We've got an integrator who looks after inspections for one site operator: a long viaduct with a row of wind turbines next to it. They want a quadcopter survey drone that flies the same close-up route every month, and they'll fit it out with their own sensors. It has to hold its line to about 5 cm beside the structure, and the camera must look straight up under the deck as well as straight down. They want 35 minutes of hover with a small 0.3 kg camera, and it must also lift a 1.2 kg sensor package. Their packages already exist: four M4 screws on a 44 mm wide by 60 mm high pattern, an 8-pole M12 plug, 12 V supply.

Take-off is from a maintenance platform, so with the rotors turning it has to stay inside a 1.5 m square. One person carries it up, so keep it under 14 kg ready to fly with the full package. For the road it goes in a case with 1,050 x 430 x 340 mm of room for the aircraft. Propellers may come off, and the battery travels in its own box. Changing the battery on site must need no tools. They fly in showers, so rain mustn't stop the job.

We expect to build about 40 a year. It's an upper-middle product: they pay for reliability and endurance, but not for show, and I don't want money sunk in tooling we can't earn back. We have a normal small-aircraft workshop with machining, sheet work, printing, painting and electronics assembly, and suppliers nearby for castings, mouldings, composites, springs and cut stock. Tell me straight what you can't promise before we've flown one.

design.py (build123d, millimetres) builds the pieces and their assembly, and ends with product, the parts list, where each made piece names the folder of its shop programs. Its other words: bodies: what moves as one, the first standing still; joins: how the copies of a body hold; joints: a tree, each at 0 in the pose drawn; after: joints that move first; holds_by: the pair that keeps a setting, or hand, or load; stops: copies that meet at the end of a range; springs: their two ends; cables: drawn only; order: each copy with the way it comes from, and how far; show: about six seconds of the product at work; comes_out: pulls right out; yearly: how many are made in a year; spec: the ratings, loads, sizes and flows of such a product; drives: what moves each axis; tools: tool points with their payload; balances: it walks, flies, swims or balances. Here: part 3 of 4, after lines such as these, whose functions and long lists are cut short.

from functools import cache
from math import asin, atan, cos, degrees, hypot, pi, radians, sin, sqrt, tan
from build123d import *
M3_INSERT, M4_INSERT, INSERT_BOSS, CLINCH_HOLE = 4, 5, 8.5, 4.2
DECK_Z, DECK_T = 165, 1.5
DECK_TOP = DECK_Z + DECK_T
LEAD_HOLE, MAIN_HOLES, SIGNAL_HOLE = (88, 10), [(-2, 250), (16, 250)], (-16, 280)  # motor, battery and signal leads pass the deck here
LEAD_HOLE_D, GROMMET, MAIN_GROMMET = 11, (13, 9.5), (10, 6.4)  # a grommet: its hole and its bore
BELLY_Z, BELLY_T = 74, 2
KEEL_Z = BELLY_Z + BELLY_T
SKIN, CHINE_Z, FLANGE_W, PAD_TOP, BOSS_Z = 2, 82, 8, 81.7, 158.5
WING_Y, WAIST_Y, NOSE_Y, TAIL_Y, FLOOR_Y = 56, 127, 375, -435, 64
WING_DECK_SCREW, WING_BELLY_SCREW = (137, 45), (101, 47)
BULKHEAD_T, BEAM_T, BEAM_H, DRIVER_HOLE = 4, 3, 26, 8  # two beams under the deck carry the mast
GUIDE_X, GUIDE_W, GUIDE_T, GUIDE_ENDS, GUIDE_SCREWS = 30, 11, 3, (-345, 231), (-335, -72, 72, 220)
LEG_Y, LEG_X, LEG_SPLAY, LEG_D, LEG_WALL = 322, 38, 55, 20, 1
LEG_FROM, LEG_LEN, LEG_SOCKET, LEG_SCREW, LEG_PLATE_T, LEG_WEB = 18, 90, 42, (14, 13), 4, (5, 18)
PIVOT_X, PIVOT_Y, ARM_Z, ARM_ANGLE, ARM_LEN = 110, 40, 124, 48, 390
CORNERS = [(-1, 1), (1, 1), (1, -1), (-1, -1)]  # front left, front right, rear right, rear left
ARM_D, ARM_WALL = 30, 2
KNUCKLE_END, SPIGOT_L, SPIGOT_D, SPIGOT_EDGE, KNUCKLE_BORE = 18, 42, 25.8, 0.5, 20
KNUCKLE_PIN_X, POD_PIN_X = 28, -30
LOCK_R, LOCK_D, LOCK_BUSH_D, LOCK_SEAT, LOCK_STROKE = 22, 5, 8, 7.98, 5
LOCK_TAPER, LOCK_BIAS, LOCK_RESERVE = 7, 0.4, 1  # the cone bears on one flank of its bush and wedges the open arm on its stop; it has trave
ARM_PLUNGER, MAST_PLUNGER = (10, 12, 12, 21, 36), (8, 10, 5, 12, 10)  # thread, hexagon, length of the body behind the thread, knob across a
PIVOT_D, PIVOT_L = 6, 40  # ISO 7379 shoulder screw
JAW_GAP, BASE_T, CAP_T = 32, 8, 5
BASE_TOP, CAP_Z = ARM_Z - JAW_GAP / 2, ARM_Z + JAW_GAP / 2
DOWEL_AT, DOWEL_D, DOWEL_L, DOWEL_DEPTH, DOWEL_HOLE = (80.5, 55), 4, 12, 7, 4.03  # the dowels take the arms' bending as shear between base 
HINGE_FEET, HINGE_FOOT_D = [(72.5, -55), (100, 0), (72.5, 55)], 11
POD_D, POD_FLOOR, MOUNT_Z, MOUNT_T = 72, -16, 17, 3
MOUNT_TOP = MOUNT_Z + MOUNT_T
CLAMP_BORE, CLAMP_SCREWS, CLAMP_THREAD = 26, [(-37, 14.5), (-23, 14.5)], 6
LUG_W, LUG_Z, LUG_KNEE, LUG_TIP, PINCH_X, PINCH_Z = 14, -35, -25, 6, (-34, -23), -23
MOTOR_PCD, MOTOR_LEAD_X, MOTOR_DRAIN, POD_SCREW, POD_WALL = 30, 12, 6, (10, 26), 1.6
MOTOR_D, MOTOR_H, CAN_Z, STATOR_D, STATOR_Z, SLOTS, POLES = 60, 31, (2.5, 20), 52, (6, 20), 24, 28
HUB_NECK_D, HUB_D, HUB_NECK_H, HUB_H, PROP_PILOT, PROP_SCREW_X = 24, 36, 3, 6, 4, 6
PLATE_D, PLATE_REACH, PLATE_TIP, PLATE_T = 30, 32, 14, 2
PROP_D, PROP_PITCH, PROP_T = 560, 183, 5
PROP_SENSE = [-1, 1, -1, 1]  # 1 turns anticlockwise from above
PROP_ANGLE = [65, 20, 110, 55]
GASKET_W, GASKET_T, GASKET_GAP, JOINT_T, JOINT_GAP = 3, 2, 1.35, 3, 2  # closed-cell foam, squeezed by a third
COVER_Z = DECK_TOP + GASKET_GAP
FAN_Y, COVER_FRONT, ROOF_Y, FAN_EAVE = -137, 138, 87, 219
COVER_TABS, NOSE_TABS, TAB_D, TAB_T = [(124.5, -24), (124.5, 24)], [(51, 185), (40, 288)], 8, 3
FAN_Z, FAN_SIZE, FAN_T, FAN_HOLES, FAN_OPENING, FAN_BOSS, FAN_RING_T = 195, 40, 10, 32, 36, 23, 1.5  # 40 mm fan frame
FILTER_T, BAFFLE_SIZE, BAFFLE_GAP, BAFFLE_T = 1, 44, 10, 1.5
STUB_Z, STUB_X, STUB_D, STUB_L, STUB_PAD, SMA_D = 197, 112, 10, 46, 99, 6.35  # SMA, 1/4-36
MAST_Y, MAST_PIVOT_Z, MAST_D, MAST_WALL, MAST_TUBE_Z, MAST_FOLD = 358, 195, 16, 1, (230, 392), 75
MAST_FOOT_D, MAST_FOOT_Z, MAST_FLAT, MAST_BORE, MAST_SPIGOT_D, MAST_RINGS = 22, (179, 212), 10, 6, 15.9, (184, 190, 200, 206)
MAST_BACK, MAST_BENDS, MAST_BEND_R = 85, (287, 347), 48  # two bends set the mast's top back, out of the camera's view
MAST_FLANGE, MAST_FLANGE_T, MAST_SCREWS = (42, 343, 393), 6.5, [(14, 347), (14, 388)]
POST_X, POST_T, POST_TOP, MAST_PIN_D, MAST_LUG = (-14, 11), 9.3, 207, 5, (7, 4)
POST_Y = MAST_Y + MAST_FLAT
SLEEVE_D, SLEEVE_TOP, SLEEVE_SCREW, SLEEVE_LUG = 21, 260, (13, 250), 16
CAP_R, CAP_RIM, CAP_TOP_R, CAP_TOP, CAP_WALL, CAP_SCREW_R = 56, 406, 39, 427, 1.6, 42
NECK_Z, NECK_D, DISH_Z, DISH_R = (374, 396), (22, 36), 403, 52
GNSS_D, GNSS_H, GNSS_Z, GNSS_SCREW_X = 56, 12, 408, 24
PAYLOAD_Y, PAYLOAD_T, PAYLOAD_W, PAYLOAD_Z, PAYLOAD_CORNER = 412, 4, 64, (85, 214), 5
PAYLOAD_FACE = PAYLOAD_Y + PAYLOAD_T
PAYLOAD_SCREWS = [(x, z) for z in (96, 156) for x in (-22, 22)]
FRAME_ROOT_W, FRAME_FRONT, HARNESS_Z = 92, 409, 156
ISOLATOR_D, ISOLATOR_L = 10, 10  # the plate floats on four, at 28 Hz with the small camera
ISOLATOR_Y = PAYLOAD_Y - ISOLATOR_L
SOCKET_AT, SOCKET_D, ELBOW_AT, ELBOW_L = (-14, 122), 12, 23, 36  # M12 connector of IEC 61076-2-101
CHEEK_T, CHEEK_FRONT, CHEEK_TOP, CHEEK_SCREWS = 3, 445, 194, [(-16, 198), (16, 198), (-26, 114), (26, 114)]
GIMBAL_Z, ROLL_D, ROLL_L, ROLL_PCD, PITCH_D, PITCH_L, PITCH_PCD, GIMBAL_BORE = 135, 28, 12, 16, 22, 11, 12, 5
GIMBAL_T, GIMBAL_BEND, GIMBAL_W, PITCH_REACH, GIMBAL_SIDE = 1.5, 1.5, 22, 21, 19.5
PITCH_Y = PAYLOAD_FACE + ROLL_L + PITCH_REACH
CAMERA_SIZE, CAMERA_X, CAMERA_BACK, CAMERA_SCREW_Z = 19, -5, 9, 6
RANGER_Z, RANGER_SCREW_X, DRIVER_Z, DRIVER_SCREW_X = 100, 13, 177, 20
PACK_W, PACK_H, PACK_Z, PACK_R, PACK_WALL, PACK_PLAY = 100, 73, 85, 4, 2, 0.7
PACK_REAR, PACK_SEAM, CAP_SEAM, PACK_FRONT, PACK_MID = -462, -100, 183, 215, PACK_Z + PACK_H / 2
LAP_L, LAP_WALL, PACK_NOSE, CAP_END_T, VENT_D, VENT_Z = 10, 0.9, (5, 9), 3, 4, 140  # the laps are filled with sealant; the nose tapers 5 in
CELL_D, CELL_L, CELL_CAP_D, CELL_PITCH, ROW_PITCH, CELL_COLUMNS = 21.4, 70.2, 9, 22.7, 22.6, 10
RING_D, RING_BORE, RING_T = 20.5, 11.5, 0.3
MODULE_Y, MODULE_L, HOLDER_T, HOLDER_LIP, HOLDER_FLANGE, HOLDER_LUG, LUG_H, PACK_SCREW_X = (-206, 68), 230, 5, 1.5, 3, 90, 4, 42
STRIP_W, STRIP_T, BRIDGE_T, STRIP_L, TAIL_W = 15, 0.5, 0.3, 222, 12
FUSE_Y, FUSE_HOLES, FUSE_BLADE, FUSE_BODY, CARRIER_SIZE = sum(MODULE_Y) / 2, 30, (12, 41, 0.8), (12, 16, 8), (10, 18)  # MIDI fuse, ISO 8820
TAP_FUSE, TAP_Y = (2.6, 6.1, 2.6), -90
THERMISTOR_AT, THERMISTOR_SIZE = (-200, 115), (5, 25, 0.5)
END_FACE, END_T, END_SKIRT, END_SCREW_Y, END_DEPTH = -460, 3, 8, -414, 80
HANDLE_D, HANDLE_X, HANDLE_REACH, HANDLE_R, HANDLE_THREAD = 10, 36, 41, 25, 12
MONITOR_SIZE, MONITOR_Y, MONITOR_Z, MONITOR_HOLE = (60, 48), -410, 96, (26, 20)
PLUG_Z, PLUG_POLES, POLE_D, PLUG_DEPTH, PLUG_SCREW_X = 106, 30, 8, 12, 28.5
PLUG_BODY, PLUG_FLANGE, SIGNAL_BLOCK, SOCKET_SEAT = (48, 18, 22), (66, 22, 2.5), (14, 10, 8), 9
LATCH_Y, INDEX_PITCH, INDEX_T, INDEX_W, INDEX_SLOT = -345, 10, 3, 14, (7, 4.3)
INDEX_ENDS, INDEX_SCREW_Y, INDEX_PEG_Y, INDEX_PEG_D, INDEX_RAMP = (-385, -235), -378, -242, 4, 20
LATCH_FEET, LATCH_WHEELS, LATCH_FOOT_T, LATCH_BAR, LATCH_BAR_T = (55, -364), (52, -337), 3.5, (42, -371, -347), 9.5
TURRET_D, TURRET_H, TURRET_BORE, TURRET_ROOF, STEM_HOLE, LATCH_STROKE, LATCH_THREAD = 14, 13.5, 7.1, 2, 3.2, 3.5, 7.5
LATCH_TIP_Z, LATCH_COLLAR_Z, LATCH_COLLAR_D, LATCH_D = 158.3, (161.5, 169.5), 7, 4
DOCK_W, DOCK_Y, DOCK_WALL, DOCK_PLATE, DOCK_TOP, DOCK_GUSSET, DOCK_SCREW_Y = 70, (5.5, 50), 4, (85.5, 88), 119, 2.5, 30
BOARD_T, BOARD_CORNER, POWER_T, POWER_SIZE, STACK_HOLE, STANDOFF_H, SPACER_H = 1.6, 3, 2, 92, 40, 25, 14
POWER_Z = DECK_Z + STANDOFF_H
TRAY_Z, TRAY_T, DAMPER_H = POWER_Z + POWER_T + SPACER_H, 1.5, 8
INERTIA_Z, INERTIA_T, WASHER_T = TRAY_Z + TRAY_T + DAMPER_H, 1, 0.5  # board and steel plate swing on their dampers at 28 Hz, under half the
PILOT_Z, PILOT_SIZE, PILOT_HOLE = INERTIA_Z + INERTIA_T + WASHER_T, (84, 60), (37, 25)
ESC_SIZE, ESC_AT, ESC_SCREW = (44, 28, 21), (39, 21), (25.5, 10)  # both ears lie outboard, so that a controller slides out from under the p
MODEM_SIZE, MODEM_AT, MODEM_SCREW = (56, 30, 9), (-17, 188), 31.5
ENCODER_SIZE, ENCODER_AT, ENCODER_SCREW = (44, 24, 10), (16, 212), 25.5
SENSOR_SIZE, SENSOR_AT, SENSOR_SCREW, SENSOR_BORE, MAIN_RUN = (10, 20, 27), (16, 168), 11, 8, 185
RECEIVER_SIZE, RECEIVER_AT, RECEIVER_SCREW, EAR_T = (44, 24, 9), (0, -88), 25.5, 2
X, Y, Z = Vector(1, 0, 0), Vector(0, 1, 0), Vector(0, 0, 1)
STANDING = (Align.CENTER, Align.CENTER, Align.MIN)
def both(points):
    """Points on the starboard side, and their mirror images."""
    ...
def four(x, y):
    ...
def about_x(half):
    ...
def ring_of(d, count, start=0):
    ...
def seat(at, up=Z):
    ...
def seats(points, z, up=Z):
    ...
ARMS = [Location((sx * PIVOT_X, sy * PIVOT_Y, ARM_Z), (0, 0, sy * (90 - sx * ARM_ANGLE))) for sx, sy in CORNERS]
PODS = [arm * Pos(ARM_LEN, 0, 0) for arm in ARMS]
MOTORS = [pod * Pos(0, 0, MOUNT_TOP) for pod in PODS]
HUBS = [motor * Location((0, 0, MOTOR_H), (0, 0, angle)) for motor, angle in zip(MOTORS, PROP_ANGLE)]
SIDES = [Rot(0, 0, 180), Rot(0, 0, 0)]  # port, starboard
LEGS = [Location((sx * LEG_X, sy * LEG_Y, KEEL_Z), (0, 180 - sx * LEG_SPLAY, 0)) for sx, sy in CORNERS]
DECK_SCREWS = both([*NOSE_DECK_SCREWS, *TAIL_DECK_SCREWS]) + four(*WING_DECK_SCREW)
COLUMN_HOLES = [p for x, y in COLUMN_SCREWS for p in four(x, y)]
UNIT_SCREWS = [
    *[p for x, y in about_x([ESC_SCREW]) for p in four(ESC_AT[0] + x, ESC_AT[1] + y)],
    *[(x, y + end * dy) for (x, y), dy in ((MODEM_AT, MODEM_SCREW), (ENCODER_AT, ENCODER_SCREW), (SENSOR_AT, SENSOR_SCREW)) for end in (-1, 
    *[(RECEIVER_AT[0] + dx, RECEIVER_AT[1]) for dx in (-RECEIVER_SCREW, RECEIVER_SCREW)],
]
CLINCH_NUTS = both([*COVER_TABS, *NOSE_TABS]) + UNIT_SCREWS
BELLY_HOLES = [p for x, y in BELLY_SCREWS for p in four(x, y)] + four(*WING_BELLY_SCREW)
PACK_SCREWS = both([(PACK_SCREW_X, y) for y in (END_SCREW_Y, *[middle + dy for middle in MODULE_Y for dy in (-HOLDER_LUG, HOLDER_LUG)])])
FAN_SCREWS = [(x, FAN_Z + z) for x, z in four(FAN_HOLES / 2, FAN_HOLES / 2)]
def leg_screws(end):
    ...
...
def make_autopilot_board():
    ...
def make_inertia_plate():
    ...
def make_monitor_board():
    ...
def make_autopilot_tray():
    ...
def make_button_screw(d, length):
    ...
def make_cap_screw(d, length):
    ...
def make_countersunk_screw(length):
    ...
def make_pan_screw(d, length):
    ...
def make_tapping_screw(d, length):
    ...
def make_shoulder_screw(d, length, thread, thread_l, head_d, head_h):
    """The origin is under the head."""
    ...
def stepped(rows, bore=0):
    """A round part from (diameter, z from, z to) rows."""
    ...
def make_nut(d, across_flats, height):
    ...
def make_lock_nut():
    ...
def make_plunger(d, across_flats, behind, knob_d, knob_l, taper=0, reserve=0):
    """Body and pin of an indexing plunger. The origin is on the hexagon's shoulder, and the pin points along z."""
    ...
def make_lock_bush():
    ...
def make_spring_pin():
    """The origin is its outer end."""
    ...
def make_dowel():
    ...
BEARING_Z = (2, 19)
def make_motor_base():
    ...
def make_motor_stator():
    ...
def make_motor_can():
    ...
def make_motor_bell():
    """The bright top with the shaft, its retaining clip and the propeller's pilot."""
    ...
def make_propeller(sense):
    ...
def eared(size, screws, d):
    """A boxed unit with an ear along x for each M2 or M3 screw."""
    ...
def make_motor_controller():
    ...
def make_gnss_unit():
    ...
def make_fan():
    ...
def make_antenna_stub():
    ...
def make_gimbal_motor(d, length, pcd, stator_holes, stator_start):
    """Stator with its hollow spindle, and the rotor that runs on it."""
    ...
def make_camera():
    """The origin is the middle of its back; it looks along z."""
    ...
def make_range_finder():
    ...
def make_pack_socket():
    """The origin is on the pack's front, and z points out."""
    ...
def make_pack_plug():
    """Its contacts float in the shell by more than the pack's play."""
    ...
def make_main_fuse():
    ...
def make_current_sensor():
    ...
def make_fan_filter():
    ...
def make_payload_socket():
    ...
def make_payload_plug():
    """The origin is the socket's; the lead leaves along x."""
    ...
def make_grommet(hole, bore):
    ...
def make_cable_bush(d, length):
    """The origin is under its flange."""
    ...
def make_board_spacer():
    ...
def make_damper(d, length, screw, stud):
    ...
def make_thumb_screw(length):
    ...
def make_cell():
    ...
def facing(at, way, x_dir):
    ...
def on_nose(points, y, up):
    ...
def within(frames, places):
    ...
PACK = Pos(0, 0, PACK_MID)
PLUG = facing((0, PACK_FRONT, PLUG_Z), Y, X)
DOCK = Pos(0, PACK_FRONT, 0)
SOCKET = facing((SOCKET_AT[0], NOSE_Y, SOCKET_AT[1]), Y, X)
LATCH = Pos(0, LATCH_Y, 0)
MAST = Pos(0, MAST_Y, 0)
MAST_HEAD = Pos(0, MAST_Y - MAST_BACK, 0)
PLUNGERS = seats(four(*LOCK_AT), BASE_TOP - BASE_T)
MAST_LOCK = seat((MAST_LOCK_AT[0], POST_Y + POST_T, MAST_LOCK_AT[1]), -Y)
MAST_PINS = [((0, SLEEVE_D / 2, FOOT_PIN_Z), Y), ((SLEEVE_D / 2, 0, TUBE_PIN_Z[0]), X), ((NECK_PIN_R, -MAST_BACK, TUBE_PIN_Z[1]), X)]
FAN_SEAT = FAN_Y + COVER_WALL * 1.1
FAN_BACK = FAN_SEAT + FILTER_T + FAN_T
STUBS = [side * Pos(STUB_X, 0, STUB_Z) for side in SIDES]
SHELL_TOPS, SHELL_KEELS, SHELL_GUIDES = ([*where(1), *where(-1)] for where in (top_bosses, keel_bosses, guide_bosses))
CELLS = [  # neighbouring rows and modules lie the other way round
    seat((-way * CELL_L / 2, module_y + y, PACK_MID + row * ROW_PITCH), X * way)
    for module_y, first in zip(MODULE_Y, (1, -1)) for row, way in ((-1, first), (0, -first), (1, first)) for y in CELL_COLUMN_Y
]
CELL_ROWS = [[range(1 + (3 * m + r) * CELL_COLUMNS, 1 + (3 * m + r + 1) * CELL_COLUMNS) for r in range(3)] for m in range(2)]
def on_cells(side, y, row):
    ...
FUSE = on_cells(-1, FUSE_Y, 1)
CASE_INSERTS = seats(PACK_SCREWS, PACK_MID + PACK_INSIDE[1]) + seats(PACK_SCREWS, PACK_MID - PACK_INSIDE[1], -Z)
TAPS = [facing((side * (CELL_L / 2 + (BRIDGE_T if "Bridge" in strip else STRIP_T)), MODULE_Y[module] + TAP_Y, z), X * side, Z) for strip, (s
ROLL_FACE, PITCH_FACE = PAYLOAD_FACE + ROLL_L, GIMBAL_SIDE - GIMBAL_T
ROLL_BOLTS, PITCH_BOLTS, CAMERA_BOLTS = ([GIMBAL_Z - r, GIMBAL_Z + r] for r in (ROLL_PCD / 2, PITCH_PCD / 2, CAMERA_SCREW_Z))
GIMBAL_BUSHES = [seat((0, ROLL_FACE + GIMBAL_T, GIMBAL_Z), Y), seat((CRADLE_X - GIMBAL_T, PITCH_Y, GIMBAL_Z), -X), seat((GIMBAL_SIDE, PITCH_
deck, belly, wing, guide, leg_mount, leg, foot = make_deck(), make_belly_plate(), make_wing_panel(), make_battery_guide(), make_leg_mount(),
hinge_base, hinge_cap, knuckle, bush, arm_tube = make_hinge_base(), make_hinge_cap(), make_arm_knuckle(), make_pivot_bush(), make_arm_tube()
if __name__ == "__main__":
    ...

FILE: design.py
    (plunger_body, plunger_pin), (mast_plunger_body, mast_plunger_pin) = make_plunger(*ARM_PLUNGER, LOCK_TAPER, LOCK_RESERVE), make_plunger(*MAST_PLUNGER)
    pivot_screw, dowel, lock_nut = make_shoulder_screw(PIVOT_D, PIVOT_L, 5, 9.5, 10, 4.5), make_dowel(), make_lock_nut()
    lock_bush, lead_guide, spring_pin, isolator = make_lock_bush(), make_lead_guide(), make_spring_pin(), make_damper(ISOLATOR_D, ISOLATOR_L, 4, 6)
    pod_clamp, motor_plate, pod_cap, hub, clamp_plate = make_pod_clamp(), make_motor_plate(), make_pod_cap(), make_propeller_hub(), make_clamp_plate()
    motor_base, stator, can, bell, bearing = make_motor_base(), make_motor_stator(), make_motor_can(), make_motor_bell(), stepped([(15, 0, 5)], 6.04)
    clockwise, anticlockwise = make_propeller(-1), make_propeller(1)
    cell, holder, bridge_plate, terminal_strip = make_cell(), make_cell_holder(), make_bridge_plate(), make_terminal_strip()
    link_strip, cell_ring, tap_fuse = make_link_strip(), stepped([(RING_D, CELL_L - RING_T, CELL_L)], RING_BORE), Box(*TAP_FUSE, align=STANDING)
    controller, spacer, damper, antenna_mount, stub, thumb_screw = make_motor_controller(), make_board_spacer(), make_damper(8, DAMPER_H, 3, 4), make_antenna_mount(), make_antenna_stub(), make_thumb_screw(10)
    insert, big_insert, clinch_nut = stepped([(M3_INSERT, -4, 0)], 3), stepped([(M4_INSERT, -6, 0)], 4), stepped([(CLINCH_HOLE, -0.9, 0), (6.3, 0, 1.5)], 3)
    standoff, sma_nut = stepped([(CLINCH_HOLE, 0, STANDOFF_H)], 3), make_nut(SMA_D, 8, 2)
    grommet, main_grommet = make_grommet(*GROMMET), make_grommet(*MAIN_GROMMET)
    roll_stator, roll_rotor = make_gimbal_motor(ROLL_D, ROLL_L, ROLL_PCD, 4, 45)
    pitch_stator, pitch_rotor = make_gimbal_motor(PITCH_D, PITCH_L, PITCH_PCD, 2, 90)
    assembly = Compound(children=[
        Pos(0, 0, BELLY_Z) * belly,  # Belly plate-1
        Pos(0, 0, DECK_Z) * deck,  # Deck-1
        Pos(0, 0, 0) * make_nose_shell(),  # Nose shell-1
        Pos(0, 0, 0) * make_tail_shell(),  # Tail shell-1
        *[side * wing for side in SIDES],  # Wing panel
        *[p * insert for p in seats(SHELL_TOPS, DECK_Z) + seats(SHELL_KEELS, KEEL_Z, -Z) + seats(SHELL_GUIDES, PAD_TOP)],  # Shell insert
        *[p * insert for p in seats(four(*WING_DECK_SCREW), DECK_Z) + seats(four(*WING_BELLY_SCREW), KEEL_Z, -Z)],  # Wing insert
        *[p * make_button_screw(3, 6) for p in seats(DECK_SCREWS, DECK_TOP)],  # Deck screw
        *[p * make_button_screw(3, 6) for p in seats(BELLY_HOLES, BELLY_Z, -Z)],  # Belly screw
        *[p * clinch_nut for p in seats(CLINCH_NUTS, DECK_Z, -Z)],  # Deck nut
        *[p * grommet for p in seats([*four(*LEAD_HOLE), SIGNAL_HOLE], DECK_Z)],  # Grommet
        *[p * main_grommet for p in seats(MAIN_HOLES, DECK_Z)],  # Main grommet
        *[Pos(x, 0, PAD_TOP) * guide for x in (-GUIDE_X, GUIDE_X)],  # Battery guide
        *[p * make_countersunk_screw(8) for p in seats(SHELL_GUIDES, PAD_TOP + GUIDE_T - 0.14)],  # Guide screw
        DOCK * make_dock(),  # Dock-1
        DOCK * Pos(0, DOCK_SCREW_Y, DOCK_PLATE[1]) * insert,  # Dock insert-1
        DOCK * seat((0, DOCK_SCREW_Y, KEEL_Z), -Z) * make_thumb_screw(12),  # Dock screw-1
        PLUG * make_pack_plug(),  # Pack plug-1
        *[PLUG * p * make_tapping_screw(2.9, 9.5) for p in seats(both([(PLUG_SCREW_X, 0)]), DOCK_Y[0] - PLUG_FLANGE[2], -Z)],  # Plug screw
        *[Pos(0, end * LEG_Y, KEEL_Z) * leg_mount for end in (1, -1)],  # Leg mount
        *[p * make_button_screw(3, 8) for p in seats(leg_screws(1) + leg_screws(-1), KEEL_Z - LEG_PLATE_T, -Z)],  # Leg screw
        *[p * Pos(0, 0, LEG_FROM) * leg for p in LEGS],  # Leg
        *[p * Pos(0, 0, LEG_FROM + LEG_LEN) * foot for p in LEGS],  # Foot
        *[side * Pos(0, 0, BASE_TOP) * hinge_base for side in SIDES],  # Hinge base
        *[side * Pos(0, 0, CAP_Z) * hinge_cap for side in SIDES],  # Hinge cap
        *[p * dowel for p in seats(four(*DOWEL_AT), CAP_Z - DOWEL_DEPTH)],  # Hinge dowel
        *[p * make_button_screw(4, 10) for p in seats(both(HINGE_FEET), BELLY_Z, -Z)],  # Hinge screw with thread lock
        *[p * make_cap_screw(4, 35) for p in seats(COLUMN_HOLES, DECK_TOP)],  # Column screw
        *[p * pivot_screw for p in seats(four(PIVOT_X, PIVOT_Y), CAP_Z + CAP_T)],  # Pivot screw
        *[p * plunger_body for p in PLUNGERS],  # Plunger body
        *[p * plunger_pin for p in PLUNGERS],  # Plunger pin
        *[arm * knuckle for arm in ARMS],  # Arm knuckle
        *[p * bush for p in within(ARMS, [seat(Z * up * ARM_D / 2, Z * up) for up in (1, -1)])],  # Pivot bush
        *[p * lock_bush for p in within(ARMS, seats(LOCK_HOLES, -ARM_D / 2))],  # Lock bush
        *[arm * facing((0, 0, 0), -X, Z) * lead_guide for arm in ARMS],  # Lead guide
        *[arm * facing(X * KNUCKLE_END, X, Z) * arm_tube for arm in ARMS],  # Arm tube
        *[p * spring_pin for p in within(ARMS, [Pos(KNUCKLE_PIN_X, 0, ARM_D / 2), Pos(ARM_LEN + POD_PIN_X, 0, MOUNT_Z)])],  # Arm pin
        *[pod * pod_clamp for pod in PODS],  # Pod clamp
        *[pod * Pos(0, 0, MOUNT_Z) * motor_plate for pod in PODS],  # Motor plate
        *[p * make_button_screw(3, 8) for p in within(PODS, seats(about_x(CLAMP_SCREWS), MOUNT_TOP))],  # Motor plate screw
        *[p * make_cap_screw(3, 14) for p in within(PODS, [seat((x, LUG_W / 2, PINCH_Z), Y) for x in PINCH_X])],  # Pinch screw
        *[pod * pod_cap for pod in PODS],  # Pod cap
        *[p * make_button_screw(3, 5) for p in within(PODS, seats(about_x([POD_SCREW]), MOUNT_Z - 2, -Z))],  # Pod screw
        *[p * make_button_screw(4, 8) for p in within(PODS, seats(ring_of(MOTOR_PCD, 4, 45), MOUNT_Z, -Z))],  # Motor screw with thread lock
        *[p * make_cable_bush(LEAD_HOLE_D, MOUNT_T) for p in within(PODS, [seat((MOTOR_LEAD_X, 0, MOUNT_Z), -Z)])],  # Cable bush
        *[motor * motor_base for motor in MOTORS],  # Motor base
        *[motor * stator for motor in MOTORS],  # Motor stator
        *[p * bearing for p in within(MOTORS, [Pos(0, 0, z) for z in BEARING_Z])],  # Motor bearing
        *[motor * can for motor in MOTORS],  # Motor can
        *[p * Pos(0, 0, -MOTOR_H) * bell for p in HUBS],  # Motor bell
        *[p * hub for p in HUBS],  # Propeller hub
        *[p * Pos(0, 0, HUB_H) * clockwise for p in HUBS[0::2]],  # Propeller CW
        *[p * Pos(0, 0, HUB_H) * anticlockwise for p in HUBS[1::2]],  # Propeller CCW
        *[p * Pos(0, 0, HUB_H + PROP_T) * clamp_plate for p in HUBS],  # Clamp plate
        *[p * make_button_screw(3, 18) for p in within(HUBS, seats(both([(PROP_SCREW_X, 0)]), HUB_H + PROP_T + PLATE_T))],  # Propeller screw with thread lock
        *[Pos(x, y, DECK_TOP) * SIDES[x > 0] * controller for x, y in four(*ESC_AT)],  # Motor controller
        Location((*MODEM_AT, DECK_TOP), (0, 0, 90)) * eared(MODEM_SIZE, both([(MODEM_SCREW, 0)]), 3),  # Modem-1
        Location((*ENCODER_AT, DECK_TOP), (0, 0, 90)) * eared(ENCODER_SIZE, both([(ENCODER_SCREW, 0)]), 3),  # Video encoder-1
        Location((*SENSOR_AT, DECK_TOP), (0, 0, 90)) * make_current_sensor(),  # Current sensor-1
        Pos(*RECEIVER_AT, DECK_TOP) * eared(RECEIVER_SIZE, both([(RECEIVER_SCREW, 0)]), 3),  # Receiver-1
        *[p * make_button_screw(3, 6) for p in seats(UNIT_SCREWS, DECK_TOP + EAR_T)],  # Unit screw with thread lock
        *[p * standoff for p in seats(four(STACK_HOLE, STACK_HOLE), DECK_Z)],  # Standoff
        Pos(0, 0, POWER_Z) * make_power_board(),  # Power board-1
        *[p * spacer for p in seats(four(STACK_HOLE, STACK_HOLE), POWER_Z + POWER_T)],  # Board spacer
        Pos(0, 0, TRAY_Z) * make_autopilot_tray(),  # Autopilot tray-1
        *[p * clinch_nut for p in seats(four(*PILOT_HOLE), TRAY_Z, -Z)],  # Tray nut
        *[p * make_button_screw(3, 6) for p in seats(four(STACK_HOLE, STACK_HOLE), TRAY_Z + TRAY_T)],  # Tray screw
        *[p * damper for p in seats(four(*PILOT_HOLE), TRAY_Z + TRAY_T)],  # Damper
        Pos(0, 0, INERTIA_Z) * make_inertia_plate(),  # Inertia plate-1
        *[p * stepped([(7, 0, WASHER_T)], 3.2) for p in seats(four(*PILOT_HOLE), INERTIA_Z + INERTIA_T)],  # Board washer
        Pos(0, 0, PILOT_Z) * make_autopilot_board(),  # Autopilot board-1
        *[p * make_button_screw(3, 6) for p in seats(four(*PILOT_HOLE), PILOT_Z + BOARD_T)],  # Autopilot screw
        Pos(0, 0, DECK_TOP) * make_cover_gasket(),  # Cover gasket-1
        Pos(0, 0, 0) * make_cover(),  # Cover-1
        Pos(0, 0, 0) * make_nose_cover(),  # Nose cover-1
        facing((0, COVER_FRONT + JOINT_T, 0), -Y, X) * make_joint_gasket(),  # Joint gasket-1
        *[p * make_button_screw(3, 8) for p in seats(both(COVER_TABS + NOSE_TABS), COVER_Z + TAB_T)],  # Cover screw
        facing((0, FAN_SEAT, FAN_Z), Y, X) * make_fan_filter(),  # Fan filter-1
        facing((0, FAN_SEAT + FILTER_T, FAN_Z), Y, X) * make_fan(),  # Fan-1

        facing((0, FAN_BACK, FAN_Z), Y, X) * make_fan_baffle(),  # Fan baffle-1
        facing((0, FAN_Y, FAN_Z), -Y, X) * make_fan_ring(),  # Fan ring-1
        *[p * make_tapping_screw(2.9, 22) for p in on_nose(FAN_SCREWS, FAN_Y - FAN_RING_T, -Y)],  # Fan screw
        *[p * antenna_mount for p in STUBS],  # Antenna mount
        *[p * seat((0, 0, 0), X) * stub for p in STUBS],  # Antenna stub
        *[p * seat((STUB_PAD - STUB_X, 0, 0), -X) * sma_nut for p in STUBS],  # Antenna nut
        Location(BUTTON) * stepped([(6, -12, 0), (8, 0, 0.8), (4.5, 0.8, 1.6)]),  # Arming button-1
        Location(BUTTON) * Pos(0, 0, -BUTTON_WALL) * seat((0, 0, 0), -Z) * make_nut(6, 8, 2),  # Button nut-1
        seat((0, MAST_Y, DECK_Z), -Z) * make_cable_bush(LEAD_HOLE_D, DECK_T + MAST_FLANGE_T),  # Mast bush-1
        MAST * Pos(0, 0, DECK_TOP) * make_mast_base(),  # Mast base-1
        *[p * make_button_screw(3, 12) for p in seats(both(MAST_SCREWS), DECK_TOP + MAST_FLANGE_T)],  # Mast screw
        MAST * Pos(0, 0, MAST_PIVOT_Z) * make_mast_foot(),  # Mast foot-1
        MAST_LOCK * mast_plunger_body,  # Mast plunger body-1
        MAST_LOCK * mast_plunger_pin,  # Mast plunger pin-1
        seat((0, POST_Y + POST_T, MAST_PIVOT_Z), Y) * stepped([(10, 0, 0.5)], 5.3),  # Wave washer-1
        seat((0, POST_Y + 10, MAST_PIVOT_Z), Y) * make_shoulder_screw(MAST_PIN_D, 10, 4, 6, 9, 4),  # Mast pivot-1
        MAST * Pos(0, 0, MAST_FOOT_Z[1]) * make_mast_clamp(),  # Mast clamp-1
        MAST * seat((-SLEEVE_LUG / 2, *SLEEVE_SCREW), -X) * make_tapping_screw(2.9, 16),  # Mast clamp screw-1
        MAST * Pos(0, 0, MAST_TUBE_Z[0]) * make_mast_tube(),  # Mast tube-1
        MAST_HEAD * Pos(0, 0, CAP_RIM) * make_antenna_base(),  # Antenna base-1
        *[MAST * seat(*place) * spring_pin for place in MAST_PINS],  # Mast pin
        MAST_HEAD * Pos(0, 0, GNSS_Z) * make_gnss_unit(),  # GNSS unit-1
        *[MAST_HEAD * p * make_button_screw(3, 10) for p in seats(both([(GNSS_SCREW_X, 0)]), DISH_Z, -Z)],  # GNSS screw
        MAST_HEAD * Pos(0, 0, CAP_RIM) * make_antenna_cap(),  # Antenna cap-1
        *[MAST_HEAD * p * make_tapping_screw(2.2, 9.5) for p in seats(CAP_SCREWS, DISH_Z, -Z)],  # Cap screw
        Pos(0, 0, 0) * make_nose_frame(),  # Nose frame-1
        *[p * big_insert for p in on_nose(PAYLOAD_SCREWS, NOSE_Y, -Y) + on_nose(PAYLOAD_SCREWS, ISOLATOR_Y, Y)],  # Frame insert
        *[p * insert for p in seats(both(MAST_SCREWS[1:]), DECK_Z)],  # Mast insert
        *[p * make_button_screw(4, 10) for p in on_nose(PAYLOAD_SCREWS, NOSE_Y - BULKHEAD_T, -Y)],  # Frame screw
        SOCKET * make_payload_socket(),  # Payload socket-1
        SOCKET * seat((0, 0, -BULKHEAD_T), -Z) * make_nut(SOCKET_D, 15, 3),  # Socket nut-1
        SOCKET * make_payload_plug(),  # Payload plug-1
        *[p * isolator for p in on_nose(PAYLOAD_SCREWS, ISOLATOR_Y, Y)],  # Payload isolator
        facing((0, PAYLOAD_FACE, 0), -Y, X) * make_payload_plate(),  # Payload plate-1
        *[p * make_pan_screw(4, 8) for p in on_nose(PAYLOAD_SCREWS, PAYLOAD_FACE, Y)],  # Payload screw
        seat((0, PAYLOAD_Y, HARNESS_Z), -Y) * make_cable_bush(LEAD_HOLE_D, PAYLOAD_T),  # Harness bush-1
        seat((0, PAYLOAD_Y, GIMBAL_Z), -Y) * make_cable_bush(GIMBAL_BORE + 2, PAYLOAD_T),  # Roll bush-1
        *[p * make_cable_bush(GIMBAL_BORE, GIMBAL_T) for p in GIMBAL_BUSHES],  # Gimbal bush
        Pos(0, 0, 0) * make_payload_hood(),  # Payload hood-1
        *[p * make_tapping_screw(2.9, 13) for p in on_nose(CHEEK_SCREWS, PAYLOAD_Y, -Y)],  # Hood screw
        facing((0, PAYLOAD_FACE, RANGER_Z), Y, X) * make_range_finder(),  # Range finder-1
        facing((0, PAYLOAD_FACE, DRIVER_Z), Y, X) * eared((34, 22, 8), both([(DRIVER_SCREW_X, 0)]), 2),  # Gimbal controller-1
        *[p * make_pan_screw(2, 6) for p in on_nose(SENSOR_SCREWS, PAYLOAD_FACE + EAR_T, Y)],  # Sensor screw
        facing((0, PAYLOAD_FACE, GIMBAL_Z), Y, X) * roll_stator,  # Roll stator-1
        facing((0, ROLL_FACE, GIMBAL_Z), -Y, X) * roll_rotor,  # Roll rotor-1
        *[p * make_pan_screw(2, 6) for p in on_nose(ROLL_SCREWS, PAYLOAD_Y, -Y)],  # Roll motor screw
        Pos(GIMBAL_SIDE, ROLL_FACE, GIMBAL_Z) * make_gimbal_arm(),  # Gimbal arm-1
        *[seat((0, ROLL_FACE + GIMBAL_T, z), Y) * make_pan_screw(2, 4) for z in ROLL_BOLTS],  # Gimbal arm screw
        facing((PITCH_FACE, PITCH_Y, GIMBAL_Z), -X, -Y) * pitch_stator,  # Pitch stator-1
        facing((CRADLE_X, PITCH_Y, GIMBAL_Z), X, Y) * pitch_rotor,  # Pitch rotor-1
        *[seat((GIMBAL_SIDE, PITCH_Y, z), X) * make_pan_screw(2, 4) for z in PITCH_BOLTS],  # Pitch motor screw
        Pos(CRADLE_X, PITCH_Y - CRADLE_BACK, GIMBAL_Z) * make_camera_cradle(),  # Camera cradle-1
        *[seat((CRADLE_X - GIMBAL_T, PITCH_Y, z), -X) * make_pan_screw(2, 4) for z in PITCH_BOLTS],  # Cradle screw
        facing((CAMERA_X, PITCH_Y - CAMERA_BACK, GIMBAL_Z), Y, -X) * make_camera(),  # Camera-1
        *[seat((CAMERA_X, PITCH_Y - CRADLE_BACK, z), -Y) * make_pan_screw(2, 4) for z in CAMERA_BOLTS],  # Camera screw
        PACK * make_front_case(),  # Front case-1
        PACK * make_front_cap(),  # Front cap-1
        seat((0, PACK_FRONT - CAP_END_T, VENT_Z), -Y) * stepped([(10, 0, 0.3)]),  # Vent patch-1
        PACK * make_rear_case(),  # Rear case-1
        PACK * make_end_cap(),  # End cap-1
        *[p * insert for p in CASE_INSERTS],  # Case insert
        *[p * make_button_screw(3, 6) for p in seats(PACK_SCREWS, PACK_Z + PACK_H) + seats(PACK_SCREWS, PACK_Z, -Z)],  # Case screw
        *[PACK * Pos(0, y, 0) * Rot(0, turn, 0) * holder for turn in (180, 0) for y in MODULE_Y],  # Cell holder
        *[p * cell for p in CELLS],  # Cell
        *[p * cell_ring for p in CELLS],  # Cell ring
        *[on_cells(side, y, side / 2) * bridge_plate for side in (-1, 1) for y in MODULE_Y],  # Bridge plate
        *[on_cells(1, y, -1) * terminal_strip for y in MODULE_Y],  # Terminal strip
        *[on_cells(-1, y, 1) * Rot(0, 0, turn) * link_strip for y, turn in zip(MODULE_Y, (0, 180))],  # Link strip
        FUSE * make_fuse_carrier(),  # Fuse carrier-1
        *[FUSE * facing((x, y, 0), -Z, X) * lock_nut for x, y in FUSE_BOLTS],  # Fuse nut
        FUSE * Pos(0, 0, STRIP_T) * make_main_fuse(),  # Main fuse-1
        *[FUSE * p * stepped([(10, 0, 1)], 5.3) for p in seats(FUSE_BOLTS, STRIP_T + FUSE_BLADE[2])],  # Fuse washer
        *[FUSE * p * make_button_screw(5, 10) for p in seats(FUSE_BOLTS, STRIP_T + FUSE_BLADE[2] + 1)],  # Fuse screw
        *[p * tap_fuse for p in TAPS],  # Tap fuse
        facing((-CELL_L / 2 - BRIDGE_T, *THERMISTOR_AT), -X, Z) * Box(*THERMISTOR_SIZE, align=STANDING),  # Thermistor-1
        Pos(0, MONITOR_Y, MONITOR_Z) * make_monitor_board(),  # Monitor board-1
        *[Pos(0, MONITOR_Y, 0) * p * make_tapping_screw(2.2, 6.5) for p in seats(four(*MONITOR_HOLE), MONITOR_Z + BOARD_T)],  # Monitor screw
        Pos(0, END_FACE, PACK_MID) * make_handle(),  # Handle-1
        *[seat((x, END_FACE + END_T, PACK_MID), Y) * make_cap_screw(5, 12) for x in (-HANDLE_X, HANDLE_X)],  # Handle screw
        PLUG * make_pack_socket(),  # Pack socket-1
        *[PLUG * p * make_tapping_screw(2.9, 9.5) for p in seats(both([(PLUG_SCREW_X, 0)]), -SOCKET_SEAT - PLUG_FLANGE[2], -Z)],  # Socket screw
        Pos(0, 0, PACK_Z + PACK_H) * make_index_strip(),  # Index strip-1
        Pos(0, INDEX_SCREW_Y, PACK_Z + PACK_H) * insert,  # Index insert-1
        Pos(0, INDEX_SCREW_Y, PACK_Z + PACK_H + INDEX_T - 0.14) * make_countersunk_screw(6),  # Index screw-1
        LATCH * Pos(0, 0, DECK_TOP) * make_latch_bridge(),  # Latch bridge-1
        LATCH * Pos(0, 0, LATCH_TIP_Z) * make_latch_pin(),  # Latch pin-1
        LATCH * Pos(0, 0, LATCH_COLLAR_Z[1]) * make_latch_spring(),  # Latch spring-1
        LATCH * Pos(0, 0, DECK_TOP + TURRET_H) * stepped([(6, 0, 3.9), (12, 3.9, 6.9)], 3),  # Latch knob-1
        *[p * make_button_screw(3, 10) for p in seats(both([LATCH_FEET]), DECK_TOP + LATCH_FOOT_T)],  # Latch screw
        *[p * thumb_screw for p in seats(both([LATCH_WHEELS]), DECK_TOP + LATCH_FOOT_T)],  # Thumb screw
    ])


# ---------------------------------------------------------------- product
def made(name, material, finish, **more):
    return {name: {"folder": name.lower().replace(" ", "_"), "material": material, "finish": finish, **more}}


def bought(names, what, **more):
    return {name: {"bought": what, **more} for name in names.split(", ")}


def thread(male, d, pitch, start, end):
    return {"male": male, "d": d, "pitch": pitch, "from": list(start), "to": list(end)}


def tapped(points, d, pitch, z, depth):
    return [thread(False, d, pitch, (x, y, z), (x, y, z + depth)) for x, y in points]


def copies(name, *numbers):
    """Copies by number; a range stands for its members."""
    return [f"{name}-{k}" for n in numbers for k in (n if isinstance(n, (range, list)) else [n])]


def upto(name, count):
    return copies(name, range(1, count + 1))


def share(name, k, count):
    """The k-th set (from 1) of so many copies."""
    return copies(name, range((k - 1) * count + 1, k * count + 1))


def put(what, way=None, travel=0):
    return {"put": what.split(", ") if isinstance(what, str) else what, **({"from": list(way), "travel": travel} if way else {})}


def group(name, *steps):
    return {"group": name, "steps": list(steps)}


def lead(d, corners, bodies="frame", finish="black rubber", radius=None):
    """A cable along straight runs, with its corners rounded; bodies names the one that carries each corner."""
    points, radius = [Vector(p) for p in corners], radius or 3.2 * d
    bodies = [bodies] * len(points) if isinstance(bodies, str) else bodies
    ways = [(b - a).normalized() for a, b in zip(points, points[1:])]
    through = [(bodies[0], points[0], ways[0])]
    for body, corner, before, after in zip(bodies[1:], points[1:], ways, ways[1:]):
        half = radians(before.get_angle(after)) / 2
        if half < 0.15:
            through.append((body, corner, (before + after).normalized()))
            continue
        middle = corner + (after - before).normalized() * radius * (1 / cos(half) - 1)
        through += [(body, corner - before * radius * tan(half), before), (body, middle, (before + after).normalized()), (body, corner + after * radius * tan(half), after)]
    through.append((bodies[-1], points[-1], ways[-1]))
    through = [stop for stop, last in zip(through, [None, *through]) if not last or (stop[1] - last[1]).length > 0.5]
    return {"d": d, "finish": finish, "through": [[body, [round(v, 2) for v in at], [round(v, 3) for v in way]] for body, at, way in through]}


def pair(d, corners, apart, bodies="frame", radius=None):
    """A red and a black lead side by side; apart is the direction from one to the other."""
    return [lead(d, [Vector(p) + apart.normalized() * side * 0.55 * d for p in corners], bodies, finish, radius) for side, finish in ((1, "red rubber"), (-1, "black rubber"))]


def at(place, *point):
    return (place * Pos(*point)).position


ROTORS = range(1, 5)
PROPELLERS = ["Propeller CW-1", "Propeller CCW-1", "Propeller CW-2", "Propeller CCW-2"]
MOTOR = "brushless outrunner motor 60 mm 280 KV 1100 W, 24 slots 28 poles, sensorless"
PLUNGER = f"indexing plunger M{ARM_PLUNGER[0]}x1 with spring and rest position, hardened 5 mm taper pin, 6 mm stroke, long knob"
SMALL_PLUNGER = f"indexing plunger M{MAST_PLUNGER[0]}x1 with spring, hardened 5 mm pin, 5 mm stroke"
ROLL_MOTOR, PITCH_MOTOR = (f"brushless gimbal motor {d} mm 12 V with magnetic encoder, hollow shaft" for d in (ROLL_D, PITCH_D))
ALU, SHEET, NYLON = "aluminium 6061-T6", "aluminium 5052-H32", "PA12"
WHITE, BLACK, DARK, BRIGHT, CARBON, STEEL = "white paint", "#1e1e20 plastic", "#2c2a2b anodised", "aluminium", "#2b2f33 anodised", "stainless steel"


def motor_parts(k):
    return [f"Motor base-{k}", f"Motor stator-{k}", *share("Motor bearing", k, 2)]


def arm_parts(k):
    return [f"{name}-{k}" for name in ("Arm knuckle", "Lead guide", "Arm tube", "Pod clamp", "Motor plate", "Cable bush", "Pod cap")] + [
        c for name, n in (("Pivot bush", 2), ("Lock bush", 3), ("Arm pin", 2), ("Pinch screw", 2), ("Motor plate screw", 4), ("Pod screw", 2), ("Motor screw with thread lock", 4)) for c in share(name, k, n)]


def arm_steps(k):
    out, side = (at(ARMS[k - 1], *way) - ARMS[k - 1].position for way in (X, Y))
    return group(
        f"arm {k}", put(f"Arm knuckle-{k}"), put(f"Pivot bush-{2 * k - 1}", Z, 10), put(f"Pivot bush-{2 * k}", -Z, 10),
        put(share("Lock bush", k, 3), -Z, 8), put(f"Lead guide-{k}", -out, 25),
        put(f"Arm tube-{k}", out, 50), put(f"Pod clamp-{k}", out, 35), put(share("Arm pin", k, 2), Z, 10), put(share("Pinch screw", k, 2), side, 20),
        put(f"Motor plate-{k}", Z, 10), put(share("Motor plate screw", k, 4), Z, 12), put(f"Cable bush-{k}", -Z, 8),
        put([*motor_parts(k), f"Motor can-{k}", f"Motor bell-{k}"], Z, 20), put(share("Motor screw with thread lock", k, 4), -Z, 15),
        put(f"Pod cap-{k}", -Z, 60), put(share("Pod screw", k, 2), -Z, 40))


def shell_inserts(end):
    """Numbers of one shell's inserts: those that go in from above, and those from below."""
    places = SHELL_TOPS + SHELL_KEELS + SHELL_GUIDES
    below = range(len(SHELL_TOPS) + 1, len(SHELL_TOPS) + len(SHELL_KEELS) + 1)
    own = [k for k, (x, y) in enumerate(places, 1) if y * end > 0]
    return copies("Shell insert", [k for k in own if k not in below]), copies("Shell insert", [k for k in own if k in below])


SHELLS = {"Nose shell-1": shell_inserts(1), "Tail shell-1": shell_inserts(-1)}
WINGS = {"Wing panel-1": (copies("Wing insert", 1, 4), copies("Wing insert", 5, 8)), "Wing panel-2": (copies("Wing insert", 2, 3), copies("Wing insert", 6, 7))}
CELL_WELDS = {
    **{f"Bridge plate-{m + 1}": [*CELL_ROWS[m][0], *CELL_ROWS[m][1]] for m in range(2)},
    **{f"Bridge plate-{m + 3}": [*CELL_ROWS[m][1], *CELL_ROWS[m][2]] for m in range(2)},
    **{f"Terminal strip-{m + 1}": CELL_ROWS[m][0] for m in range(2)},
    **{f"Link strip-{m + 1}": CELL_ROWS[m][2] for m in range(2)},
}
MAST_PARTS = ["Mast foot-1", "Mast pivot-1", "Mast clamp-1", "Mast clamp screw-1", "Mast tube-1", "Antenna base-1", "GNSS unit-1", "Antenna cap-1",
              *upto("GNSS screw", 2), *upto("Cap screw", 3), *upto("Mast pin", 3)]
PACK_PARTS = [
    *[f"{name}-1" for name in ("Front case", "Front cap", "Vent patch", "Rear case", "End cap", "Monitor board", "Handle", "Pack socket", "Index strip", "Index insert", "Index screw",
                               "Thermistor", "Fuse carrier", "Main fuse")], *CELL_WELDS,
    *[c for name, n in (("Case screw", len(CASE_INSERTS)), ("Case insert", len(CASE_INSERTS)), ("Cell holder", 4), ("Cell", len(CELLS)), ("Cell ring", len(CELLS)), ("Tap fuse", len(TAPS)),
                        ("Fuse nut", 2), ("Fuse washer", 2), ("Fuse screw", 2), ("Monitor screw", 4), ("Handle screw", 2), ("Socket screw", 2)) for c in upto(name, n)],
]


def case_inserts(sides, ys):
    """The inserts in one piece's lugs: those that go in from above, and those from below."""
    own = [k for k, (x, y) in enumerate(PACK_SCREWS, 1) if x / PACK_SCREW_X in sides and y in ys]
    return copies("Case insert", own), copies("Case insert", [k + len(PACK_SCREWS) for k in own])


HOLDERS = {f"Cell holder-{2 + side + m}": case_inserts([side], (y - HOLDER_LUG, y + HOLDER_LUG)) for side in (-1, 1) for m, y in enumerate(MODULE_Y)}
END_INSERTS = case_inserts((-1, 1), [END_SCREW_Y])


def cell_rings(side):
    return copies("Cell ring", [k for k, cell in enumerate(CELLS, 1) if cell.position.X * side < 0])


# Sockets on the boards: x, y of the mouth in the board's coordinates
PILOT_PORTS = {
    "modem": (-20, 30), "gnss": (-6.5, 30), "payload": (6, 30), "pack": (17.5, 30), "current": (27, 30), "power": (-15, -30), "receiver": (0, -30), "arming": (14, -30),
    **{f"motor {k}": (sx * PILOT_SIZE[0] / 2, sy * 10) for k, (sx, sy) in zip(ROTORS, CORNERS)},
}
POWER_PORTS = {"autopilot": (-46, -22), "payload": (-46, 22), "fan": (46, -22), "radio": (46, 22)}
MAIN_PAD_X, MAIN_PAD_Y, ESC_PAD_X, ESC_PAD_Y = 8.5, 38, (22, 31), 39.5
TAP_RUN, PACK_RUN, PORT_PITCH, LOOP_Y, LOOP_TOP = 38.5, 43, 1.25, 336, 145
TAP_TOP, TAP_CROSSING = 147, (1, 7)  # the taps for the two sides cross one over the other: each so far up or down, and aside
MONITOR_PORTS = {"cells": (-8, 24), "data": (10, 24)}
PILOT_WIRE, POWER_TOP, MONITOR_WIRE = PILOT_Z + BOARD_T + 1.5, POWER_Z + POWER_T, MONITOR_Z + BOARD_T + 1.5
POWER_WIRE, ESC_TOP, HOOD_RUN = POWER_TOP + 1.5, DECK_TOP + ESC_SIZE[2], 180


def from_pilot(port, reach):
    """The first two corners of a cable that leaves the autopilot."""
    x, y = PILOT_PORTS[port]
    out = Vector(x / abs(x), 0) if port.startswith("motor") else Vector(0, y / abs(y))
    return [Vector(x, y, PILOT_WIRE) - out, Vector(x, y, PILOT_WIRE) + out * reach]


def phase_lead(k, core):
    """One of a motor's three leads (-1, 0, 1). They lie in a row beside the pivot screw, and as a bundle elsewhere."""
    (sx, sy), arm = CORNERS[k - 1], ARMS[k - 1]
    up, aside, beside = 1.8 * core, sx * sy * (1 if core else -2.1), -sx * sy * 5.3
    drop, top = Vector(sx * LEAD_HOLE[0], sy * LEAD_HOLE[1]) + at(arm, up, aside, 0) - arm.position, ESC_TOP - 5 + up
    face, motor = Vector(sx * (ESC_AT[0] + ESC_SIZE[0] / 2), sy * (ESC_AT[1] + (4 * core or -8)), top), ARM_LEN + MOTOR_LEAD_X - up
    corners = [face, face + X * sx * 5, drop + Z * top, drop + Z * (ARM_Z + 2 * up), at(arm, -18, beside, 2 * up), at(arm, 15, beside, 2 * up),
               at(arm, 70, aside, up), at(arm, motor, aside, up), at(arm, motor, aside, MOUNT_TOP)]
    return lead(3.5, corners, ["frame"] * 4 + [f"arm {k}"] * 5)


def rotor_cables(k):
    sx, sy = CORNERS[k - 1]
    side, low, high = sy * (ESC_AT[1] + ESC_SIZE[1] / 2), DECK_TOP + 4, POWER_TOP + 1.75
    supply = [[(sx * pad, side, low), (sx * pad, sy * 60, low), (sx * pad, sy * 60, high), (sx * pad, sy * ESC_PAD_Y, high)] for pad in ESC_PAD_X]
    signal = from_pilot(f"motor {k}", 16)
    return [
        *[phase_lead(k, core) for core in (-1, 0, 1)],
        lead(3.5, supply[sx > 0], finish="red rubber"), lead(3.5, supply[sx < 0]),
        lead(2, [*signal, (signal[1].X, signal[1].Y, ESC_TOP)], finish="white rubber"),
    ]


def service_loop(x, y, top):
    """A lead leaves the monitor board in a fold, which lets the end cap come out of the case before it is unplugged."""
    front, middle = y + 45, (MONITOR_WIRE + top) / 2
    return [(x, y, MONITOR_WIRE), (x, front, MONITOR_WIRE), (x, front, middle), (x, y, middle), (x, y, top)]


def pack_cables():
    """The leads inside the pack end on the sides and the top of the socket."""
    beside, strip_z, cups, side = CELL_L / 2 + STRIP_T + 3, PACK_MID - ROW_PITCH, PACK_FRONT - 17.5, PLUG_BODY[0] / 2
    plus, minus = MODULE_Y[0] + 30, MODULE_Y[1] + 30
    (port_x, port_y), data = ((x, MONITOR_Y + y - 1) for x, y in MONITOR_PORTS.values())
    cables = [
        lead(6, [(beside, plus, strip_z), (beside, plus + 14, strip_z), (beside, plus + 20, strip_z), (PACK_RUN, plus + 45, strip_z), (PACK_RUN, plus + 105, 137), (PACK_RUN, cups, 137),
                 (-PLUG_POLES / 2, cups, 137), (-PLUG_POLES / 2, cups, PLUG_Z + PLUG_BODY[1] / 2)], "battery", "red rubber"),
        lead(6, [(beside, minus, strip_z), (beside, minus + 14, strip_z), (beside, minus + 20, strip_z), (PACK_RUN, minus + 45, strip_z), (PACK_RUN, minus + 70, PLUG_Z), (PACK_RUN, cups, PLUG_Z), (side, cups, PLUG_Z)],
             "battery", radius=19),
        lead(3, [*service_loop(*data, 141), (data[0], -360, 141), (-PACK_RUN, -335, 125), (-PACK_RUN, 140, 125), (-PACK_RUN, 170, PLUG_Z), (-PACK_RUN, cups, PLUG_Z), (-side, cups, PLUG_Z)],
             "battery", "yellow rubber"),
    ]
    ends = [tuple(at(tap, 0, 0, TAP_FUSE[2] / 2) - Y * TAP_FUSE[1] / 2) for tap in TAPS]
    film = [(-CELL_L / 2 - BRIDGE_T - 0.5, THERMISTOR_AT[0] - THERMISTOR_SIZE[1] / 2, THERMISTOR_AT[1] + dz) for dz in (-1, 1)]
    for pin, (x, y, z) in enumerate(ends + film, -4):  # pin 1 of the monitor's socket lies to starboard and takes the minus; the thermistor has pins 8 and 9
        start, way = port_x - pin * PORT_PITCH, x / abs(x)
        run_x, top = way * TAP_RUN, TAP_TOP + way * TAP_CROSSING[0]
        corners = [*service_loop(start, port_y, top), (start, -370, top), (start + way * TAP_CROSSING[1], -348, top), (run_x, -328, z), (run_x, y - 14, z), (x, y - 5, z), (x, y, z)]
        cables.append(lead(1, corners, "battery", "white rubber"))
    return cables


def through_deck(dx, dy, above, below):
    """Two corners of a signal lead, over and under its grommet."""
    return [(SIGNAL_HOLE[0] + dx, SIGNAL_HOLE[1] + dy, z) for z in (above, below)]


def dock_cables():
    """The leads leave the plug in a rolling loop, which gives the dock its travel."""
    cables, back, pad_z = [], PACK_FRONT + PLUG_BODY[2], POWER_TOP + 3
    for side, (x, y), finish in zip((-1, 1), MAIN_HOLES, ("red rubber", "black rubber")):
        pole, pad = side * PLUG_POLES / 2, side * MAIN_PAD_X
        corners = [(pole, back, PLUG_Z), (pole, back + 18, PLUG_Z), (x, 300, PLUG_Z), (x, LOOP_Y, PLUG_Z), (x, LOOP_Y, LOOP_TOP), (x, y, LOOP_TOP), (x, y, MAIN_RUN),
                   (x, 145, MAIN_RUN), (x, 125, MAIN_RUN), (pad, 70, pad_z), (pad, MAIN_PAD_Y, pad_z)]
        cables.append(lead(6, corners, ["dock"] * 2 + ["frame"] * 9, finish))
    data = [(0, back, PLUG_Z), (0, back + 18, PLUG_Z), (7, 300, PLUG_Z), (7, LOOP_Y, PLUG_Z), (7, LOOP_Y, LOOP_TOP + 7), *through_deck(3, 0, HOOD_RUN + 1.5, LOOP_TOP + 7)[::-1],
            (-12, 130, HOOD_RUN + 1.5), (-12, 105, 203), (17.5, 75, 212), *from_pilot("pack", 18)[::-1]]
    return [*cables, lead(2, data, ["dock"] * 2 + ["frame"] * 10, "yellow rubber")]


def avionics_cables():
    modem_y, modem_z = MODEM_AT[1] - MODEM_SIZE[0] / 2, DECK_TOP + 5
    port = {name: Vector(x - x / abs(x), y, POWER_WIRE) for name, (x, y) in POWER_PORTS.items()}
    encoder_y, socket = ENCODER_AT[1] - ENCODER_SIZE[0] / 2, Vector(SOCKET_AT[0], NOSE_Y - 12, SOCKET_AT[1])
    button, under_beam = [at(Location(BUTTON), 0, 0, -depth) for depth in (24, 12)], DECK_Z - BEAM_H - 5
    return [
        *pair(1.3, [port["autopilot"], (-56, -22, POWER_WIRE), (-52, -50, 208), (-15, -54, PILOT_WIRE), from_pilot("power", 0)[0]], Z),
        *pair(1.3, [port["fan"], (58, -22, POWER_WIRE), (50, -70, POWER_WIRE), (24.5, -108, 200), (24.5, FAN_BACK - 4, 200), (FAN_SIZE / 2, FAN_BACK - 4, 200)], Z),
        *pair(1.5, [*from_pilot("receiver", 28), (0, -62, modem_z), (0, RECEIVER_AT[1] + RECEIVER_SIZE[1] / 2, modem_z)], X),
        *pair(1.3, [*from_pilot("arming", 14), (5, -70, 203), *button], Z),
        *pair(1.5, [*from_pilot("modem", 22), (-20, 120, modem_z), (-20, modem_y, modem_z)], X),
        lead(2, [(5 - STUB_PAD, 0, STUB_Z), (-84, 0, STUB_Z), (-76, 50, STUB_Z), (-28, 110, modem_z), (-28, modem_y, modem_z)]),
        lead(2, [(STUB_PAD - 5, 0, STUB_Z), (84, 0, STUB_Z), (72, 50, STUB_Z), (30, 100, modem_z), (-9, 112, modem_z), (-9, modem_y, modem_z)]),
        *pair(1.5, [port["radio"], (56, 22, POWER_WIRE), (50, 75, POWER_WIRE), (20, 120, modem_z + 4), (-5, 138, modem_z), (-5, modem_y, modem_z)], X + Z),
        *pair(1.3, [port["radio"] + Y * 2, (53, 24, POWER_WIRE), (48, 60, POWER_WIRE + 4), (30, 130, modem_z), (30, 172, modem_z), (24, 181, modem_z), (24, encoder_y, modem_z)], Z),
        lead(2, [(8, encoder_y, modem_z), (8, encoder_y - 10, modem_z), (MODEM_AT[0] + MODEM_SIZE[1] / 2, encoder_y - 10, modem_z)], finish="blue rubber"),
        *pair(1.3, [*from_pilot("current", 18), (24, 110, 192), (24, 135, 178), (24, SENSOR_AT[1] - SENSOR_SIZE[0] / 2, 178)], Z),
        *pair(2, [*from_pilot("gnss", 22), (-16, 130, HOOD_RUN + 5), *through_deck(0, 3, HOOD_RUN + 5, under_beam), (-16, MAST_Y - 12, under_beam), (0, MAST_Y, under_beam),
                  (0, MAST_Y, MAST_PIVOT_Z), (0, MAST_Y, MAST_BENDS[0]), (0, MAST_Y - MAST_BACK, MAST_BENDS[1]), (0, MAST_Y - MAST_BACK, GNSS_Z)], X, ["frame"] * 7 + ["mast"] * 4),
        lead(2, [*from_pilot("payload", 22), (-20, 130, HOOD_RUN + 1.5), *through_deck(-3, 0, HOOD_RUN + 1.5, socket.Z), socket - X * 3], finish="yellow rubber"),
        lead(2, [(ENCODER_AT[0] - ENCODER_SIZE[1] / 2, 228, modem_z), (-8, 228, modem_z), (-16, 242, HOOD_RUN + 1.5), *through_deck(0, 0, HOOD_RUN + 1.5, socket.Z + 2), socket + Z * 2],
             finish="blue rubber"),
        *pair(1.5, [port["payload"], (-56, 22, POWER_WIRE), (-50, 70, POWER_WIRE), (-16, 130, HOOD_RUN - 1.5), *through_deck(0, -3, HOOD_RUN - 1.5, socket.Z - 2), socket - Z * 2], X),
    ]


def payload_cables():
    face, under = PAYLOAD_FACE, DRIVER_Z - 11
    through_roll = [(2.5, face + 5, under), (2.5, face + 5, HARNESS_Z), (2.5, face - 13, HARNESS_Z), (0, face - 13, GIMBAL_Z), (0, ROLL_FACE + 5.5, GIMBAL_Z)]
    boot, fold, outside = at(SOCKET, ELBOW_L, 0, ELBOW_AT), NOSE_Y + 19, GIMBAL_SIDE + 4
    slack = [boot, boot + X * 8, (29, fold, 106), (-28, fold, 106), (-28, fold, 145), (-2, fold, 145)]  # lets the plate come away far enough to undo the plug
    video = [*[Vector(p) + Y * 3.2 for p in slack], (0, fold + 3.2, GIMBAL_Z), (0, ROLL_FACE + 5.5, GIMBAL_Z), (12, ROLL_FACE + 5.5, GIMBAL_Z + 3), (12, ROLL_FACE + 5.5, GIMBAL_Z + 14),
             (outside, PITCH_Y, GIMBAL_Z + 14), (outside, PITCH_Y, GIMBAL_Z), (CAMERA_X + CAMERA_SIZE / 2 - 1.5, PITCH_Y, GIMBAL_Z)]
    return [
        *pair(1.8, [*slack, (-2, fold, HARNESS_Z), (-2, face + 6, HARNESS_Z), (-2, face + 6, under)], X + Y + Z, radius=5.4),
        lead(0.8, video, ["frame"] * 7 + ["gimbal"] * 5 + ["camera"], "blue rubber"),
        *pair(1.2, [(-9, face + 2, under), (-9, face + 2, GIMBAL_Z + 10.5)], Y),
        *pair(1.2, [(-14, face + 4, under), (-18, face + 4, 140), (-17, face + 4, 122), (-7, face + 4, 116), (-7, face + 4, RANGER_Z + 8)], Y),
        *pair(1.2, [*through_roll, (PITCH_FACE - 2, ROLL_FACE + 5.5, GIMBAL_Z), (PITCH_FACE - 2, PITCH_Y - PITCH_D / 2 + 0.5, GIMBAL_Z)], X + Z, ["frame"] * 4 + ["gimbal"] * 3),
        *pair(1, [(PITCH_FACE - 2, PITCH_Y, GIMBAL_Z), (CAMERA_X + CAMERA_SIZE / 2 - 1.5, PITCH_Y, GIMBAL_Z)], Z, ["gimbal", "camera"]),
    ]

def rotor_joints(k):
    (sx, sy), axis = CORNERS[k - 1], MOTORS[k - 1].position
    return [
        {"name": f"lock {k}", "type": "slide", "on": "frame", "moves": f"plunger {k}", "at": PLUNGERS[k - 1].position, "axis": [0, 0, -1], "range": [0, LOCK_STROKE],
         "holds_by": [f"Plunger pin-{k}", f"Plunger body-{k}"]},
        {"name": f"fold {k}", "type": "hinge", "on": "frame", "moves": f"arm {k}", "at": ARMS[k - 1].position, "axis": [0, 0, sx * sy], "range": [0, ARM_ANGLE],
         "after": {f"lock {k}": LOCK_STROKE, f"rotor {k}": parked(k)}, "holds_by": [f"Plunger pin-{k}", f"Lock bush-{3 * k - 1}"]},
        {"name": f"rotor {k}", "type": "hinge", "on": f"arm {k}", "moves": f"rotor {k}", "at": axis, "axis": [0, 0, PROP_SENSE[k - 1]]},
    ]


def parked(k):
    """The turn that lays a propeller along its arm."""
    return -PROP_SENSE[k - 1] * PROP_ANGLE[k - 1] % 180


def each(name, value):
    return {f"{name} {k}": value(k) if callable(value) else value for k in ROTORS}


product = {
    "name": "Folding inspection quadcopter drone",
    "yearly": 40,
    "balances": True,  # it flies
    # Machine screws, plungers and the latch knob go in with medium thread lock, the case screws with sealant; the thumb screws stay dry.
    # The propeller screws carry their thread lock as a nylon patch, and are renewed after five fittings.
    "pieces": {
        **made("Deck", ALU, WHITE), **made("Belly plate", ALU, DARK), **made("Nose shell", NYLON, WHITE), **made("Tail shell", NYLON, WHITE), **made("Wing panel", NYLON, WHITE),
        **made("Battery guide", "acetal (POM)", BLACK), **made("Dock", NYLON, BLACK), **made("Leg mount", NYLON, BLACK), **made("Leg", ALU, CARBON),
        **made("Hinge base", ALU, DARK), **made("Hinge cap", ALU, DARK), **made("Arm knuckle", ALU, DARK),
        **made("Pivot bush", "phosphor bronze", "bronze"), **made("Lead guide", NYLON, BLACK),
        **made("Pod clamp", ALU, DARK), **made("Motor plate", ALU, DARK), **made("Pod cap", NYLON, "#2c2a2b plastic"),
        **made("Propeller hub", ALU, BRIGHT), **made("Clamp plate", ALU, BRIGHT),
        **made("Power board", "FR4", "black plastic"), **made("Autopilot board", "FR4", "green plastic"), **made("Monitor board", "FR4", "green plastic"),
        **made("Autopilot tray", ALU, DARK), **made("Inertia plate", "stainless steel 304", STEEL),
        **made("Cover", NYLON, WHITE), **made("Nose cover", NYLON, WHITE),
        **made("Cover gasket", "foam", "light grey plastic"), **made("Joint gasket", "foam", "light grey plastic"),
        **made("Fan ring", NYLON, BLACK), **made("Fan baffle", NYLON, BLACK), **made("Antenna mount", NYLON, BLACK),
        **made("Mast base", ALU, DARK), **made("Mast foot", ALU, "#9a8c5c anodised"), **made("Mast clamp", NYLON, BLACK), **made("Mast tube", "aluminium 6061-T4", CARBON),
        **made("Antenna base", NYLON, WHITE), **made("Antenna cap", NYLON, WHITE),
        **made("Nose frame", NYLON, BLACK), **made("Payload plate", ALU, "#7d7f7c anodised"), **made("Payload hood", NYLON, "#2a2d2b plastic"),
        **made("Gimbal arm", SHEET, DARK), **made("Camera cradle", SHEET, DARK),
